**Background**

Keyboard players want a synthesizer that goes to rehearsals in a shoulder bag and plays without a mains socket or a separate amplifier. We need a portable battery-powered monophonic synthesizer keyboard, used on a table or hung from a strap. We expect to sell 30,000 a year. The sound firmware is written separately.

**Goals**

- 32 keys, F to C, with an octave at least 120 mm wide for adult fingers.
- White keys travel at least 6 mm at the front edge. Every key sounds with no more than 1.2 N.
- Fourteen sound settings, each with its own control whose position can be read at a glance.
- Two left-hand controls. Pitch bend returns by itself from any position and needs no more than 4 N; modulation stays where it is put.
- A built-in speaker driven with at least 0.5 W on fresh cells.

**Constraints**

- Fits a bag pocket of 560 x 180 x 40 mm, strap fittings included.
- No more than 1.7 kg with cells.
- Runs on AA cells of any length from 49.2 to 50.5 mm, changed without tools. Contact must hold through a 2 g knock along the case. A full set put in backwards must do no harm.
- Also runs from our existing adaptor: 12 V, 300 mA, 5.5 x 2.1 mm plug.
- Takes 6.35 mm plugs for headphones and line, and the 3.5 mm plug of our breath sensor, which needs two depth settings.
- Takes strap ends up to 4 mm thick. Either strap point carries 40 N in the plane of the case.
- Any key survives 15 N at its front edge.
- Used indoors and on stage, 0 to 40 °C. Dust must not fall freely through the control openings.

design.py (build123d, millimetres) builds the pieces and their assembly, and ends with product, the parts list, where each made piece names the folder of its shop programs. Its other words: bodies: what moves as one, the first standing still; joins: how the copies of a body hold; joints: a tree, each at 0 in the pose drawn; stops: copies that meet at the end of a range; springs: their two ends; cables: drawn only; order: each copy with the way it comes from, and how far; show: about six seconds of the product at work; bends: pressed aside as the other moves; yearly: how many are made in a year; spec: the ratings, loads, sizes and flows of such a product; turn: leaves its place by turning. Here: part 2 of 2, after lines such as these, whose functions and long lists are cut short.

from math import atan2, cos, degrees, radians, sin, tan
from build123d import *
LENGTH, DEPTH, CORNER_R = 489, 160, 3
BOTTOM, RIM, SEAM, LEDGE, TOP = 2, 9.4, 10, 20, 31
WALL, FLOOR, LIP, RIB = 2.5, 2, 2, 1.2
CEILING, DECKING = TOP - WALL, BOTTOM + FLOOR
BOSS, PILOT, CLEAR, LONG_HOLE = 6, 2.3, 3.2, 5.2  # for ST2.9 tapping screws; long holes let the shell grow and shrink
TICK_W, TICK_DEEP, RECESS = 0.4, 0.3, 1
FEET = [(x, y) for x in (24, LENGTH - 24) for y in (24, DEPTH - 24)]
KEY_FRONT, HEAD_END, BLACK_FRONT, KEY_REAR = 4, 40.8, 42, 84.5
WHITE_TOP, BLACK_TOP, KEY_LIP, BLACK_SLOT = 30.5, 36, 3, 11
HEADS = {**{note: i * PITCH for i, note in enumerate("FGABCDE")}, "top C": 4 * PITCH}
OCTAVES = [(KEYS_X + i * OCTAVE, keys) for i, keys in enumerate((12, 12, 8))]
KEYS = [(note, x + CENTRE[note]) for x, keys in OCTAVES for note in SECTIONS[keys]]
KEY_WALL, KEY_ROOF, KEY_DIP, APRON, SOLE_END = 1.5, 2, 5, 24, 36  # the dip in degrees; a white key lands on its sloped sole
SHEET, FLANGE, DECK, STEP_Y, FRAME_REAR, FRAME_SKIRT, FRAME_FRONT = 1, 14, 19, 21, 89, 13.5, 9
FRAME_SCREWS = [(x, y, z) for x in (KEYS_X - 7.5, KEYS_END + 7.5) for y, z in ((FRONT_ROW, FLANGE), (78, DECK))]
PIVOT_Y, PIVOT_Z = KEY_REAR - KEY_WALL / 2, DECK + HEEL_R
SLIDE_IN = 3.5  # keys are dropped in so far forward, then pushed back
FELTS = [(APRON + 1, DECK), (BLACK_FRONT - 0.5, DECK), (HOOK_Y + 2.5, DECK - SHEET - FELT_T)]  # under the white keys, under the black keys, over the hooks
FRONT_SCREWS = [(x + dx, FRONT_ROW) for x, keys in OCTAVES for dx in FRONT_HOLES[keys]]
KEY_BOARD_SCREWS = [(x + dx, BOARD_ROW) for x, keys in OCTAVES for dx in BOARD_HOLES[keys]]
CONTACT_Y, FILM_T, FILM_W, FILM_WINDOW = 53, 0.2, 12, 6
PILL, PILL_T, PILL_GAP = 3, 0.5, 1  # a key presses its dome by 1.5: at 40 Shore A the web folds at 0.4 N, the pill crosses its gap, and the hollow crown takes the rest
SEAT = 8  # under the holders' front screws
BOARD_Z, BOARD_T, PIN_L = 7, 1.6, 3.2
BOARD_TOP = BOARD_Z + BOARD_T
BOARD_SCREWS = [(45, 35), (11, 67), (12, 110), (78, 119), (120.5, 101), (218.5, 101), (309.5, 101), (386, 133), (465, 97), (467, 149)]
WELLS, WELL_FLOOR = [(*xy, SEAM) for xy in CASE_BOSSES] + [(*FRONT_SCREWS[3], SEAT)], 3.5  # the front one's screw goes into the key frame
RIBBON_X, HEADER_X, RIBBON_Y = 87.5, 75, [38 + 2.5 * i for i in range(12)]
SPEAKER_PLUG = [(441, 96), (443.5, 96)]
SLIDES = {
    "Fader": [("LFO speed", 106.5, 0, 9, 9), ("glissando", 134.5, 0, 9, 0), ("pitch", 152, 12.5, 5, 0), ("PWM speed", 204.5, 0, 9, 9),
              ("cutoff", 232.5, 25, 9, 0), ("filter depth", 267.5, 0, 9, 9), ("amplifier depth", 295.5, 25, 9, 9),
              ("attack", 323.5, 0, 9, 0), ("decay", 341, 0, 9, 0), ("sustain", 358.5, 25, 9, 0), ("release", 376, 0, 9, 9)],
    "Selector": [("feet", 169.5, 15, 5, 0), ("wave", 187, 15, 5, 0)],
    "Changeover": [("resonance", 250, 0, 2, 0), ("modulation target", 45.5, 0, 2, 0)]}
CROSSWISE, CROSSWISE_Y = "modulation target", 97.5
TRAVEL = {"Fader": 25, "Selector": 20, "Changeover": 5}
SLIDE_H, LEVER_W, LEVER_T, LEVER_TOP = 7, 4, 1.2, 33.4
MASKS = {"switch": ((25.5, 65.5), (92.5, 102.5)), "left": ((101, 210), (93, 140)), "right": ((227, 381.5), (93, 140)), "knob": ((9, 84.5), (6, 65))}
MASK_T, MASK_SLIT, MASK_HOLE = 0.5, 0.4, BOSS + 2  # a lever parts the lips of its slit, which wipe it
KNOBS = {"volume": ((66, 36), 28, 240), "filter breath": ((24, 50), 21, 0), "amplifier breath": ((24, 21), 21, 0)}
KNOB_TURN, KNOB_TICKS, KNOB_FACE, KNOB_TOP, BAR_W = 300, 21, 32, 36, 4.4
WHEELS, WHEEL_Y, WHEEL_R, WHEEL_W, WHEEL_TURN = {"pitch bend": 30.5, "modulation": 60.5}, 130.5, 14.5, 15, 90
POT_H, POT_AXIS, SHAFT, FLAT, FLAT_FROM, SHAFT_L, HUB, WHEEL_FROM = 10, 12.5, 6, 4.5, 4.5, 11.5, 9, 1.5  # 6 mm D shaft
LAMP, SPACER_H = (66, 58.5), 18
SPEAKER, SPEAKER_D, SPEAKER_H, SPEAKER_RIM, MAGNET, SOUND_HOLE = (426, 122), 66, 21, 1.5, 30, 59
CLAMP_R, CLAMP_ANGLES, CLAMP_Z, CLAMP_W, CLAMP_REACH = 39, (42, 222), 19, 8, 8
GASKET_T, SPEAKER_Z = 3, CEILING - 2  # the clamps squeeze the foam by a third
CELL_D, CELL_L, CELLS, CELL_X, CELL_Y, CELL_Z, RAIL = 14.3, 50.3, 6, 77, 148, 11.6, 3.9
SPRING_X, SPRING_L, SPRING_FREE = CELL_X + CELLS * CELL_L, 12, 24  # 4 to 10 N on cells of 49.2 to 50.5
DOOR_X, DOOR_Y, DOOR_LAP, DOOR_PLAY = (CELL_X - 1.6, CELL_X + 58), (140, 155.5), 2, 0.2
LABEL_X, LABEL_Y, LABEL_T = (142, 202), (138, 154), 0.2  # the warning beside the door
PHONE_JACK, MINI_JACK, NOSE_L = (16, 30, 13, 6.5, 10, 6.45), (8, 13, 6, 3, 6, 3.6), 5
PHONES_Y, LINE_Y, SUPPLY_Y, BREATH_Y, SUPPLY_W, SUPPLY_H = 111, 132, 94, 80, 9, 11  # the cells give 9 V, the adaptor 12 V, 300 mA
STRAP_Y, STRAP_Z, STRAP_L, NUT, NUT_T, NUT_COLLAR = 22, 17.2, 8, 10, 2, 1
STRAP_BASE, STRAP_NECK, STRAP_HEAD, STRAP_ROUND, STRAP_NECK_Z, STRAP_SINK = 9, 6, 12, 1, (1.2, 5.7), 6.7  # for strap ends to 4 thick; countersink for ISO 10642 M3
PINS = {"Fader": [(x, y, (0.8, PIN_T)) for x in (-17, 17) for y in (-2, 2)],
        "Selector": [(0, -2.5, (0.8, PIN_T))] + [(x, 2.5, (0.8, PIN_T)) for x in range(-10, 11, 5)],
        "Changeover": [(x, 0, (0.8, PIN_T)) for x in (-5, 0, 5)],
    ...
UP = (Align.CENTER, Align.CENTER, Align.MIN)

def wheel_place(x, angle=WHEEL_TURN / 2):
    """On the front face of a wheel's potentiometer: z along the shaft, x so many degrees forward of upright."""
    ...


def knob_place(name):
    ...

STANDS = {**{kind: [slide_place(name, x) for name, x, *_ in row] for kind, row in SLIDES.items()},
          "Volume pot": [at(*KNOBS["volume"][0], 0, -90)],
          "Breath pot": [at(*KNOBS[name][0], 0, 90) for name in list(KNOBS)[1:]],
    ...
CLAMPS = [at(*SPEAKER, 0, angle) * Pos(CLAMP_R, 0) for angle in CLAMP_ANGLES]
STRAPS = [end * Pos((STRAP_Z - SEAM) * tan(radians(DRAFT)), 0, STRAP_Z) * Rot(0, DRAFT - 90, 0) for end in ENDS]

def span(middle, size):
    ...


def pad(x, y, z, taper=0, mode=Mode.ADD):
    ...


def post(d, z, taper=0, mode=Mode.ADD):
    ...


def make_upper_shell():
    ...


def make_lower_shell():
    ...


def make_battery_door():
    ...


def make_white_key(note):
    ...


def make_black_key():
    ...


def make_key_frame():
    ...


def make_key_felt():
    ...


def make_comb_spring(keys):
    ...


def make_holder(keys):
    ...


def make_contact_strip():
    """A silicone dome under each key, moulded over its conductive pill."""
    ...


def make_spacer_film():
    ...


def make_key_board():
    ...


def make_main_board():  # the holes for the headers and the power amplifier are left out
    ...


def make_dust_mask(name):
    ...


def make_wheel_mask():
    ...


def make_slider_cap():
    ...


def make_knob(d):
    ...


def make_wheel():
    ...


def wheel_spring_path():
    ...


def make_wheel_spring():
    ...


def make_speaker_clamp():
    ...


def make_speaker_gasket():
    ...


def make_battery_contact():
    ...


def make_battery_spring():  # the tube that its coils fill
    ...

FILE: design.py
def make_strap_pin():
    with BuildPart() as pin:
        with BuildSketch(Plane.XZ):
            Polygon((CLEAR / 2, 0), (STRAP_BASE / 2, 0), (STRAP_BASE / 2, STRAP_NECK_Z[0]), (STRAP_NECK / 2, STRAP_NECK_Z[0]), (STRAP_NECK / 2, STRAP_NECK_Z[1]),
                    (STRAP_HEAD / 2, STRAP_NECK_Z[1]), (STRAP_HEAD / 2, STRAP_L), (STRAP_SINK / 2, STRAP_L), (CLEAR / 2, STRAP_L - (STRAP_SINK - CLEAR) / 2), align=None)
        revolve(axis=Axis.Z)
        fillet(pin.edges().filter_by(GeomType.CIRCLE).group_by(SortBy.RADIUS)[-1].sort_by(Axis.Z)[-1], STRAP_ROUND)
    return pin.part


def make_plate_nut():
    with BuildPart() as nut:
        with BuildSketch():
            RectangleRounded(NUT, NUT, 1)
        extrude(amount=NUT_T)
        post(3 + NUT_T, (NUT_T, NUT_T + NUT_COLLAR))
        post(3, (0, NUT_T + NUT_COLLAR), mode=Mode.SUBTRACT)  # M3
    return nut.part


# Bought parts; those on the main board stand on z = 0
def solder_pins(kind, up=1):
    for x, y, (along_x, along_y) in PINS[kind]:
        pad(span(x, along_x), span(y, along_y), (-PIN_L, up))


def make_slide_body(kind):
    run = TRAVEL[kind] + LEVER_W
    with BuildPart() as body:
        Box(run + 9, 9, SLIDE_H, align=UP)
        pad(span(0, run + 5), span(0, 7), (SLIDE_H - 3.6, SLIDE_H - 1), mode=Mode.SUBTRACT)
        pad(span(0, run), span(0, LEVER_T + 0.2), (SLIDE_H - 1, SLIDE_H), mode=Mode.SUBTRACT)
        solder_pins(kind)
    return body.part


def make_slide_lever():
    with BuildPart() as lever:
        pad(span(0, LEVER_W + 4), span(0, 6.8), (SLIDE_H - 3.5, SLIDE_H - 1.1))
        pad(span(0, LEVER_W), span(0, LEVER_T), (SLIDE_H - 1.1, LEVER_TOP - BOARD_TOP))
    return lever.part


def make_pot_body(kind):
    lying = kind == "Wheel pot"
    with BuildPart() as body:
        if lying:
            pad((-8, 0), span(0, 12), (0, POT_AXIS + 6))
        else:
            pad(span(0, 9.8), span(0, 10.6), (0, POT_H))
            pad(span(0, 8), (-8, 0), (2, 3.6))
        solder_pins(kind, 3)
        with Locations(Location((0, 0, POT_AXIS), (0, 90, 0)) if lying else Pos(0, 0, POT_H)):
            post(7, (0, 3))
            post(SHAFT + 0.1, (-2.1, 3), mode=Mode.SUBTRACT)
    return body.part


def make_pot_shaft():
    with BuildPart() as shaft:
        post(SHAFT, (-2, SHAFT_L))
        pad((FLAT - SHAFT / 2, SHAFT), span(0, SHAFT), (FLAT_FROM, SHAFT_L), mode=Mode.SUBTRACT)
    return shaft.part


def make_jack(kind, wide, long, high, axis, nose, bore):
    with BuildPart() as jack:
        pad(span(0, wide), (0, long), (0, high))
        solder_pins(kind)
        with Locations(Location((0, 0, axis), (90, 0, 0))):
            post(nose, (0, NOSE_L))
            post(bore, (2 - long, NOSE_L), mode=Mode.SUBTRACT)
    return jack.part


def make_supply_socket():
    with BuildPart() as socket:
        pad(span(0, SUPPLY_W), (0, 14.5), (0, SUPPLY_H))
        solder_pins("Supply socket")
        with Locations(Location((0, 0, PHONE_JACK[3]), (90, 0, 0))):
            post(6.4, (-9.5, 0), mode=Mode.SUBTRACT)
            post(2, (-9.5, -1))
    return socket.part


def make_lamp():
    with BuildPart() as lamp:
        post(3, (SPACER_H, SPACER_H + 5.2))
        fillet(lamp.edges().sort_by(Axis.Z)[-1], 1.4)
        post(3.8, (SPACER_H, SPACER_H + 1))
        solder_pins("Lamp", SPACER_H)
    return lamp.part


def make_lamp_spacer():
    with BuildPart() as spacer:
        post(5, (0, SPACER_H))
        post(3.2, (0, SPACER_H), mode=Mode.SUBTRACT)
    return spacer.part

def make_speaker_basket():
    r, mouth = SPEAKER_D / 2, SOUND_HOLE / 2
    with BuildPart() as basket:
        with BuildSketch(Plane.XZ):
            Polygon((0, -SPEAKER_H), (MAGNET / 2, -SPEAKER_H), (MAGNET / 2, -10), (22.4, -10), (mouth + 0.3, -SPEAKER_RIM), (r, -SPEAKER_RIM), (r, 0), (mouth, 0), (mouth, -1), (22, -9.5), (0, -9.5), align=None)
        revolve(axis=Axis.Z)
        with PolarLocations(18.5, 6):
            post(5, (-11, -9), mode=Mode.SUBTRACT)
        pad(span(0, 11), (-21.5, -16), (-10.8, -10))  # terminal strip
    return basket.part


def make_speaker_cone():
    with BuildPart() as cone:
        with BuildSketch(Plane.XZ):
            Polygon((SOUND_HOLE / 2, -1), (SOUND_HOLE / 2, -0.7), (25, -1.2), (8, -8.7), (0, -6.7), (0, -7), (8, -9), (25, -1.5), align=None)
        revolve(axis=Axis.Z)
    return cone.part


def make_contact_pill():
    with BuildPart() as pill:
        post(PILL, (0, PILL_T))
    return pill.part


def make_cell():
    with BuildPart() as cell:
        post(CELL_D, (0, CELL_L - 1.2))
        chamfer(cell.edges().filter_by(GeomType.CIRCLE), 0.4)
        post(5.1, (0, CELL_L))
    return cell.part


def make_foot():
    with BuildPart() as foot:
        post(10, (0, -3), 15)
    return foot.part


def make_cell_label():
    with BuildPart() as label:
        pad(LABEL_X, LABEL_Y, (-LABEL_T, 0))
    return label.part

def make_tapping_screw(long):
    with BuildPart() as screw:
        post(5.5, (0, 2.4))
        chamfer(screw.edges().sort_by(Axis.Z)[-1], 0.8)
        post(2.9, (0, 2.3 - long))
        post(2.9, (2.3 - long, -long), 26)
        with PolarLocations(0, 2, angular_range=180):
            pad(span(0, 3), span(0, 0.7), (1, 2.4), mode=Mode.SUBTRACT)
    return screw.part


def make_strap_screw():
    with BuildPart() as screw:
        post(STRAP_SINK, (0, -1.85), 45)
        post(3, (0, -16))
        with BuildSketch():
            RegularPolygon(1, 6, major_radius=False)
        extrude(amount=-1.3, mode=Mode.SUBTRACT)
    return screw.part


def copies(part, places):
    return [place * part for place in places]


def on_board(kind):
    return [Pos(0, 0, BOARD_TOP) * place for place in STANDS[kind]]


def levers(kind, z=BOARD_TOP):
    return [place * Pos(setting - TRAVEL[kind] / 2, 0, z) for place, (_, _, setting, *_) in zip(STANDS[kind], SLIDES[kind])]


def keys_named(name):
    return [Pos(x, 0) for note, x in KEYS if note == name or name == "#" and name in note]


def from_below(places, z):
    return [Location((x, y, z), (180, 0, 0)) for x, y in places]


if __name__ == "__main__":
    lever, shaft, short_screw = make_slide_lever(), make_pot_shaft(), make_tapping_screw(9.5)
    assembly = Compound(children=[
        Location() * make_upper_shell(),  # Upper shell-1
        Location() * make_lower_shell(),  # Lower shell-1
        Location() * make_battery_door(),  # Battery door-1
        *copies(make_white_key("F"), keys_named("F")),  # Key F
        *copies(make_white_key("G"), keys_named("G")),  # Key G
        *copies(make_white_key("A"), keys_named("A")),  # Key A
        *copies(make_white_key("B"), keys_named("B")),  # Key B
        *copies(make_white_key("C"), keys_named("C")),  # Key C
        *copies(make_white_key("D"), keys_named("D")),  # Key D
        *copies(make_white_key("E"), keys_named("E")),  # Key E
        *copies(make_white_key("top C"), keys_named("top C")),  # Key top C
        *copies(make_black_key(), keys_named("#")),  # Black key
        Location() * make_key_frame(),  # Key frame-1
        *copies(make_key_felt(), [Pos(0, y, z) for y, z in FELTS]),  # Key felt
        *copies(make_comb_spring(12), [Pos(x, 0) for x, _ in OCTAVES[:2]]),  # Comb spring
        Pos(OCTAVES[2][0], 0) * make_comb_spring(8),  # Short comb spring-1
        *copies(make_holder(12), [Pos(x, 0) for x, _ in OCTAVES[:2]]),  # Holder
        Pos(OCTAVES[2][0], 0) * make_holder(8),  # Short holder-1
        Pos(0, CONTACT_Y, BOARD_TOP + FILM_T) * make_contact_strip(),  # Contact strip-1
        *copies(make_contact_pill(), [Pos(x, CONTACT_Y, BOARD_TOP + PILL_GAP) for _, x in KEYS]),  # Contact pill
        Pos(0, CONTACT_Y, BOARD_TOP) * make_spacer_film(),  # Spacer film-1
        Pos(0, 0, BOARD_Z) * make_key_board(),  # Key board-1
        Pos(0, 0, BOARD_Z) * make_main_board(),  # Main board-1
        *copies(make_slide_body("Fader"), on_board("Fader")),  # Fader body
        *copies(lever, levers("Fader")),  # Fader lever
        *copies(make_slide_body("Selector"), on_board("Selector")),  # Selector body
        *copies(lever, levers("Selector")),  # Selector lever
        *copies(make_slide_body("Changeover"), on_board("Changeover")),  # Changeover body
        *copies(lever, levers("Changeover")),  # Changeover lever
        *copies(make_slider_cap(), [place for kind in SLIDES for place in levers(kind, 0)]),  # Slider cap
        Pos(0, 0, CEILING - MASK_T) * make_dust_mask("switch"),  # Switch dust mask-1
        Pos(0, 0, CEILING - MASK_T) * make_dust_mask("left"),  # Left dust mask-1
        Pos(0, 0, CEILING - MASK_T) * make_dust_mask("right"),  # Right dust mask-1
        Pos(0, 0, CEILING - MASK_T) * make_dust_mask("knob"),  # Knob dust mask-1
        *copies(make_wheel_mask(), [Pos(x, WHEEL_Y, TOP - MASK_T) for x in WHEELS.values()]),  # Wheel dust mask
        *copies(make_pot_body("Volume pot"), on_board("Volume pot")),  # Volume pot body
        knob_place("volume") * shaft,  # Volume pot shaft-1
        knob_place("volume") * make_knob(KNOBS["volume"][1]),  # Volume knob-1
        *copies(make_pot_body("Breath pot"), on_board("Breath pot")),  # Breath pot body
        *copies(shaft, map(knob_place, list(KNOBS)[1:])),  # Breath pot shaft
        *copies(make_knob(KNOBS["filter breath"][1]), map(knob_place, list(KNOBS)[1:])),  # Breath knob
        *copies(make_pot_body("Wheel pot"), on_board("Wheel pot")),  # Wheel pot body
        *copies(shaft, map(wheel_place, WHEELS.values())),  # Wheel pot shaft
        *copies(make_wheel(), map(wheel_place, WHEELS.values())),  # Wheel
        wheel_place(WHEELS["pitch bend"]) * make_wheel_spring(),  # Wheel spring-1
        *copies(make_lamp(), on_board("Lamp")),  # LED
        *copies(make_lamp_spacer(), on_board("Lamp")),  # LED spacer
        *copies(make_jack("Phone jack", *PHONE_JACK), on_board("Phone jack")),  # Phone jack
        *copies(make_jack("Breath jack", *MINI_JACK), on_board("Breath jack")),  # Breath jack
        *copies(make_supply_socket(), on_board("Supply socket")),  # Supply socket
        *copies(make_battery_contact(), [place * Rot(0, 0, 90) for place in STANDS["Battery contact"]]),  # Battery contact
        Location((SPRING_X, CELL_Y, CELL_Z), (0, 90, 0)) * make_battery_spring(),  # Battery spring-1
        *copies(make_cell(), [Location((CELL_X + (i + 1) * CELL_L, CELL_Y, CELL_Z), (0, -90, 0)) for i in range(CELLS)]),  # Cell
        Pos(*SPEAKER, SPEAKER_Z) * make_speaker_gasket(),  # Speaker gasket-1
        Pos(*SPEAKER, SPEAKER_Z) * make_speaker_basket(),  # Speaker basket-1
        Pos(*SPEAKER, SPEAKER_Z) * make_speaker_cone(),  # Speaker cone-1
        *copies(make_speaker_clamp(), [place * Rot(0, 0, -90) for place in CLAMPS]),  # Speaker clamp
        *copies(make_strap_pin(), STRAPS),  # Strap pin
        *copies(make_plate_nut(), [place * Location((0, 0, -WALL), (180, 0, 0)) for place in STRAPS]),  # Plate nut
        *copies(make_strap_screw(), [place * Pos(0, 0, STRAP_L) for place in STRAPS]),  # Strap screw
        *copies(make_foot(), [Pos(*xy, BOTTOM + RECESS) for xy in FEET]),  # Foot
        Pos(0, 0, BOTTOM) * make_cell_label(),  # Cell label-1
        *copies(make_tapping_screw(13), [Location((x, y, top - WELL_FLOOR), (180, 0, 0)) for x, y, top in WELLS]),  # Case screw
        *copies(short_screw, from_below(BOARD_SCREWS, BOARD_Z)),  # Main board screw
        *copies(short_screw, [Location((x, y, z - SHEET), (180, 0, 0)) for x, y, z in FRAME_SCREWS]),  # Frame screw
        *copies(short_screw, [place * Location((0, 0, CLAMP_Z - SHEET), (180, 0, 0)) for place in CLAMPS]),  # Clamp screw
        *copies(short_screw, from_below([xy for xy in FRONT_SCREWS if (*xy, SEAT) not in WELLS], SEAT)),  # Holder screw
        *copies(make_tapping_screw(16), from_below(KEY_BOARD_SCREWS, BOARD_Z)),  # Key board screw
    ])


def made(name, material, finish, **more):
    return {name: {"folder": name.lower().replace(" ", "_"), "material": material, "finish": finish, **more}}


def bought(name, material, finish, grams, **more):
    return {"bought": name, "material": material, "finish": finish, "grams": grams, **more}


def unit(kind, moving, name, grams):
    metal = "aluminium" if moving == "shaft" else "zinc steel"
    return {f"{kind} body": bought(name, "zinc steel", "zinc steel", grams), f"{kind} {moving}": bought(name, metal, metal, 1)}


def named(piece, count):
    return [f"{piece}-{i + 1}" for i in range(count)]


def put(names, z, travel=40):
    return {"put": names, "from": [0, 0, z], "travel": travel}


def cable(colour, *points):
    return {"d": 1.2, "finish": f"{colour} plastic", "through": [["case", place, way] for place, way in points]}


GREY, DARK, WHITE, BLACK = "#a4a6a8 plastic", "#2b2c2e plastic", "#f6f4ee plastic", "#141414 plastic"
SHAPES = ["Black key" if "#" in note else f"Key {note}" for note, _ in KEYS]
KEY_COPIES = {f"key {i + 1}": f"{shape}-{SHAPES[:i + 1].count(shape)}" for i, shape in enumerate(SHAPES)}
COMBS, HOLDERS = named("Comb spring", 2) + ["Short comb spring-1"], named("Holder", 2) + ["Short holder-1"]
SLIDERS = [(name, kind, i + 1, place.position, setting) for kind, row in SLIDES.items() for i, (place, (name, _, setting, *_)) in enumerate(zip(levers(kind), row))]
TURNERS = dict(zip([*KNOBS, *WHEELS], [("Volume pot", 1, "Volume knob-1"), ("Breath pot", 1, "Breath knob-1"), ("Breath pot", 2, "Breath knob-2"),
                                       ("Wheel pot", 1, "Wheel-1"), ("Wheel pot", 2, "Wheel-2")]))
UNITS = [[f"{kind} body-{n}", f"{kind} lever-{n}"] for _, kind, n, _, _ in SLIDERS] + [[f"{pot} body-{n}", f"{pot} shaft-{n}"] for pot, n, _ in TURNERS.values()]
SOCKETS = named("Phone jack", 2) + ["Breath jack-1", "Supply socket-1"] + named("Battery contact", 2)
KEY_FELTS, PILLS = named("Key felt", len(FELTS)), named("Contact pill", len(KEYS))
DUST_MASKS = ["Switch dust mask-1", "Left dust mask-1", "Right dust mask-1", "Knob dust mask-1"]  # in the order of MASKS
WHEEL_MASKS = named("Wheel dust mask", 2)
SPRING_TIPS = [(wheel_place(WHEELS["pitch bend"]) * Pos(leg @ end)).position for leg, end in zip(wheel_spring_path()[::2], (0, 1))]
RIBBON_LOOP = [(RIBBON_X, BOARD_TOP, 0, 1), (83, 15, -1, 0), (78.4, 18.5, 0, 1), (83, 21.5, 1, 0), (87, 24, 0, 1), (81, 26.5, -1, 0),
               (HEADER_X, 21, 0, -1), (HEADER_X, BOARD_TOP + 4, 0, -1)]  # x, z and heading; both cables have about 40 of slack, to be plugged before the main board goes in
SWING = 20  # the keyboard swings in under the panel by this angle, lips first

product = {
    "name": "Portable monophonic synthesizer",
    "yearly": 30000,
    "pieces": {
        **made("Upper shell", "ABS", GREY), **made("Lower shell", "ABS", GREY), **made("Battery door", "ABS", GREY),
        **{name: entry for note in HEADS for name, entry in made(f"Key {note}", "ABS", WHITE).items()},
        **made("Black key", "ABS", BLACK), **made("Key frame", "galvanised steel DX51D", "zinc steel"),
        **made("Comb spring", "stainless spring steel 301", "stainless steel", flexible=True),
        **made("Short comb spring", "stainless spring steel 301", "stainless steel", flexible=True),
        **made("Holder", "acetal (POM)", WHITE), **made("Short holder", "acetal (POM)", WHITE),
        **made("Contact strip", "silicone", "grey rubber"), **made("Key felt", "felt", "black felt"),
        "Contact pill": bought("conductive rubber pill 3 x 0.5, carbon-filled silicone, under 200 ohm", "silicone", "black rubber", 0.005),
        **made("Spacer film", "PET", "clear"), **made("Speaker gasket", "foam", "black foam"),
        **made("Key board", "FR4", "green"), **made("Main board", "FR4", "green"),
        **made("Slider cap", "ABS", DARK), **made("Volume knob", "ABS", DARK), **made("Breath knob", "ABS", DARK), **made("Wheel", "ABS", DARK),
        **made("Switch dust mask", "felt", "black felt"), **made("Left dust mask", "felt", "black felt"), **made("Right dust mask", "felt", "black felt"),
        **made("Knob dust mask", "felt", "black felt"), **made("Wheel dust mask", "felt", "black felt"),
        **made("Wheel spring", "spring steel", "steel", flexible=True), **made("Battery spring", "spring steel", "nickel"),
        **made("Battery contact", "brass C260", "nickel"), **made("Speaker clamp", "galvanised steel DX51D", "zinc steel"),
        **made("Strap pin", "brass C360", "nickel"),
        **made("Plate nut", "galvanised steel DX51D", "zinc steel"),
        **unit("Fader", "lever", "slide potentiometer 25 mm for boards, 10k linear, steel lever 4 x 1.2 x 18", 4),
        **unit("Selector", "lever", "slide switch, 5 positions with detents, 5 mm steps, steel lever 4 x 1.2 x 18", 4),
        **unit("Changeover", "lever", "slide switch, 2 positions with detents, 5 mm step, steel lever 4 x 1.2 x 18", 2),
        **unit("Volume pot", "shaft", "PCB potentiometer 9 mm, 10k log, short D shaft, with switch 12 V 1 A", 4),
        **unit("Breath pot", "shaft", "PCB potentiometer 9 mm, 10k linear, short D shaft", 3.4),
        **unit("Wheel pot", "shaft", "PCB potentiometer 12 mm, lying, 10k linear over 90 degrees, 100 between its stops, 2 to 5 N mm, short D shaft", 4),
        "Speaker basket": bought("loudspeaker 66 x 21, 8 ohm, 1 W", "zinc steel", "zinc steel", 65),
        "Speaker cone": bought("loudspeaker 66 x 21, 8 ohm, 1 W", "paper", "black", 0.8, flexible=True),
        "LED": bought("red LED 3 mm, 2 V 10 mA, long leads", "epoxy", "red plastic", 0.2),
        "LED spacer": bought("LED spacer 5 x 18, nylon", "PA6", BLACK, 0.3),
        "Phone jack": bought("audio jack socket for boards 6.35 mm, stereo, switched, 13 high", "PA6", BLACK, 7),
        "Breath jack": bought("audio jack socket for boards 3.5 mm, stereo, long nose", "PA6", BLACK, 0.8),
        "Supply socket": bought("DC barrel socket 5.5 x 2.1, for boards, switched, for a 12 V adaptor", "PBT", BLACK, 1.7),
        "Cell": {"bought": "CELL AA"}, "Foot": {"bought": "FOOT 10x3"},
        "Cell label": bought("printed label 60 x 16 x 0.2, self-adhesive polyester: WARNING - ALL SIX CELLS MUST LIE THE SAME WAY, AS MARKED. ONE REVERSED CELL CAN LEAK OR BURST", "PET", WHITE, 0.3),
        "Strap screw": {"bought": "ISO10642 M3x16"},  # with a locking patch on its thread
        "Case screw": {"bought": "TAPPING 2.9x13"}, "Key board screw": {"bought": "TAPPING 2.9x16"},
        **{f"{what} screw": {"bought": "TAPPING 2.9x9.5"} for what in ("Main board", "Frame", "Clamp", "Holder")}},
    "bodies": {"case": ["Upper shell-1"], **{key: [copy] for key, copy in KEY_COPIES.items()},
               **{name: [f"{kind} lever-{n}", f"Slider cap-{i + 1}"] for i, (name, kind, n, _, _) in enumerate(SLIDERS)},
               **{name: [f"{pot} shaft-{n}", grip] for name, (pot, n, grip) in TURNERS.items()}},
    "joins": [*[[copy, "Main board-1", "solder"] for copy in [pair[0] for pair in UNITS] + SOCKETS + ["LED-1"]],
              *[[f"Slider cap-{i + 1}", f"{kind} lever-{n}", "press"] for i, (_, kind, n, _, _) in enumerate(SLIDERS)],
              *[[grip, f"{pot} shaft-{n}", "press"] for pot, n, grip in TURNERS.values()],
              *[[sheet, "Upper shell-1", "glue"] for sheet in DUST_MASKS + WHEEL_MASKS + ["Speaker gasket-1"]], *[[foot, "Lower shell-1", "glue"] for foot in named("Foot", 4)], ["Cell label-1", "Lower shell-1", "glue"],
              *[[felt, "Key frame-1", "glue"] for felt in KEY_FELTS], *[[pill, "Contact strip-1", "overmould"] for pill in PILLS],
              ["Spacer film-1", "Key board-1", "glue"], ["Battery spring-1", "Battery contact-2", "solder"], ["Battery door-1", "Lower shell-1", "snap"]],
    # Sliders and knobs end at stops inside their units. They and the modulation wheel stay set by their units' friction or detents; the pitch wheel is sprung.
    "joints": [*[{"name": key, "type": "hinge", "on": "case", "moves": key, "at": [x, PIVOT_Y, PIVOT_Z], "axis": [1, 0, 0], "range": [0, KEY_DIP]}
                 for key, (_, x) in zip(KEY_COPIES, KEYS)],
               *[{"name": name, "type": "slide", "on": "case", "moves": name, "at": place, "axis": [1, 0, 0] if name == CROSSWISE else [0, 1, 0],
                  "range": [-setting, TRAVEL[kind] - setting]} for name, kind, _, place, setting in SLIDERS],
               *[{"name": name, "type": "hinge", "on": "case", "moves": name, "at": knob_place(name).position, "axis": [0, 0, -1], "range": [-setting, KNOB_TURN - setting]}
                 for name, (_, _, setting) in KNOBS.items()],
               *[{"name": name, "type": "hinge", "on": "case", "moves": name, "at": wheel_place(x).position, "axis": [-1, 0, 0], "range": [0, WHEEL_TURN]}
                 for name, x in WHEELS.items()]],
    "stops": [*[{"joint": key, "at": end, "between": [copy, felt]} for key, copy in KEY_COPIES.items() for end, felt in ((0, KEY_FELTS[2]), (KEY_DIP, KEY_FELTS["Black" in copy]))],
              *[{"joint": name, "at": end, "between": [TURNERS[name][2], "Upper shell-1"]} for name in WHEELS for end in (0, WHEEL_TURN)]],
    "bends": [*[[leaf, copy] for i, copy in enumerate(KEY_COPIES.values()) for leaf in (COMBS[i // 12], "Contact strip-1")],
              *[[mask, f"{kind} lever-{n}"] for _, kind, n, place, _ in SLIDERS for mask, (x, y) in zip(DUST_MASKS, MASKS.values()) if x[0] < place.X < x[1] and y[0] < place.Y < y[1]],
              *[[mask, grip] for mask, (_, _, grip) in zip(["Knob dust mask-1"] * len(KNOBS) + WHEEL_MASKS, TURNERS.values())]],
    "springs": [{"copy": "Wheel spring-1", "from": ["case", SPRING_TIPS[1]], "to": ["pitch bend", SPRING_TIPS[0]]}],
    # The twelve grey wires are one flat cable; both cables end in plugs on the main board's headers
    "cables": [*[cable("grey", *[((x, y, z), (dx, 0, dz)) for x, z, dx, dz in RIBBON_LOOP]) for y in RIBBON_Y],
               *[cable(colour, ((SPEAKER[0] + dx, SPEAKER[1] - 20, SPEAKER_Z - 11), (0, -1, 0)), ((412, 97, z), (-1, 0, 0)), ((412, 91, z + 2), (1, 0, 0)),
                       ((x - 8, 92, z + 3), (1, 0, 0)), ((x, y, BOARD_TOP + 4), (0, 0, -1)))
                 for (x, y), dx, z, colour in zip(SPEAKER_PLUG, (3, -3), (17, 19), ("red", "black"))]],

    "order": [
        {"group": "keyboard", "steps": [
            {"put": ["Key frame-1"]}, put(KEY_FELTS[:2], 1), put(KEY_FELTS[2:], -1),
            *[{"put": [copy for copy in KEY_COPIES.values() if ("Black" in copy) == black], "path": [[0, -SLIDE_IN, 0], [0, 0, 25]]} for black in (True, False)],
            put(COMBS, -1), put(HOLDERS, -1), put(named("Holder screw", 8), -1),
            {"group": "domes", "steps": [{"put": ["Contact strip-1"]}, put(PILLS, -1)]}, put(["@domes"], -1),
            {"group": "contacts", "steps": [{"put": ["Key board-1"]}, put(["Spacer film-1"], 1)]}, put(["@contacts"], -1), put(named("Key board screw", 6), -1)]},
        {"group": "bender", "steps": [{"put": UNITS[-2]}, {"put": ["Wheel spring-1"], "from": [1, 0, 0], "travel": 25}, {"put": ["Wheel-1"], "from": [1, 0, 0], "travel": 25}]},
        {"group": "panel", "steps": [
            {"put": ["Main board-1"]}, *[put(pair, 1) for pair in UNITS if pair != UNITS[-2]], put(["@bender"], 1), {"put": ["Wheel-2"], "path": [[10, 0, 0], [0, 0, 30]]},
            put(SOCKETS, 1), {"put": ["Battery spring-1"], "from": [-1, 0, 0], "travel": 20}, put(["LED spacer-1"], 1), put(["LED-1"], 1)]},
        {"put": ["Upper shell-1"]}, put(WHEEL_MASKS, 1), put(DUST_MASKS, -1), put(["Speaker gasket-1"], -1), put(["Speaker basket-1", "Speaker cone-1"], -1), put(named("Speaker clamp", 2), -1), put(named("Clamp screw", 2), -1),
        put(named("Plate nut", 2), -1),
        *[{"put": [f"Strap {part}-{n}"], "from": (place * Pos(0, 0, 1)).position - place.position, "travel": 20} for n, place in enumerate(STRAPS, 1) for part in ("pin", "screw")],
        {"put": ["@keyboard"], "turn": {"at": [0, KEY_FRONT, WHITE_TOP - 2], "axis": [-1, 0, 0], "angle": SWING}, "path": [[0, 15 * cos(radians(SWING)), -15 * sin(radians(SWING))], [0, 0, -50]]},
        put(named("Frame screw", 4), -1), put(["@panel"], -1), put(named("Main board screw", len(BOARD_SCREWS)), -1),
        put(["Lower shell-1"], -1), put(named("Case screw", 6), -1), put(named("Foot", 4), -1), put(["Cell label-1"], -1),
        put(named("Slider cap", len(SLIDERS)) + ["Volume knob-1"] + named("Breath knob", 2), 1),
        *[{"put": [f"Cell-{i + 1}"], "path": [[-i * CELL_L, 0, 0], [0, 0, -30]][i == 0:]} for i in range(CELLS)[::-1]],
        {"put": ["Battery door-1"], "turn": {"at": [0, DOOR_Y[1], DECKING], "axis": [1, 0, 0], "angle": 20}, "path": [[0, -3, -1], [0, 0, -20]]}],
    "show": [{"move": {"volume": -KNOBS["volume"][2]}, "seconds": 0.4}, {"move": {"volume": 0}, "light": True, "seconds": 0.6},
             {"move": {"cutoff": -15, "attack": 15, "wave": -10, "resonance": 5, "filter breath": 150}, "seconds": 0.8},
             *[{"move": {f"key {up}": 0, f"key {down}": KEY_DIP}, "seconds": 0.4} for up, down in ((1, 8), (8, 11), (11, 15), (15, 18), (18, 20))],
             {"move": {"pitch bend": WHEEL_TURN, "modulation": 60}, "seconds": 0.8}, {"move": {"pitch bend": 0, "cutoff": 0}, "seconds": 0.6}, {"move": {"key 20": 0}, "seconds": 0.4}],
    "spec": {"size": [LENGTH + 2 * STRAP_L, DEPTH, BLACK_TOP], "grams": 1500, "volts": 9, "watts": 2.7,
             "loads": [{"joint": "key 8", "newtons": 20}, *[{"on": pin, "newtons": 45, "way": [0, 1, 0]} for pin in named("Strap pin", 2)]]}}
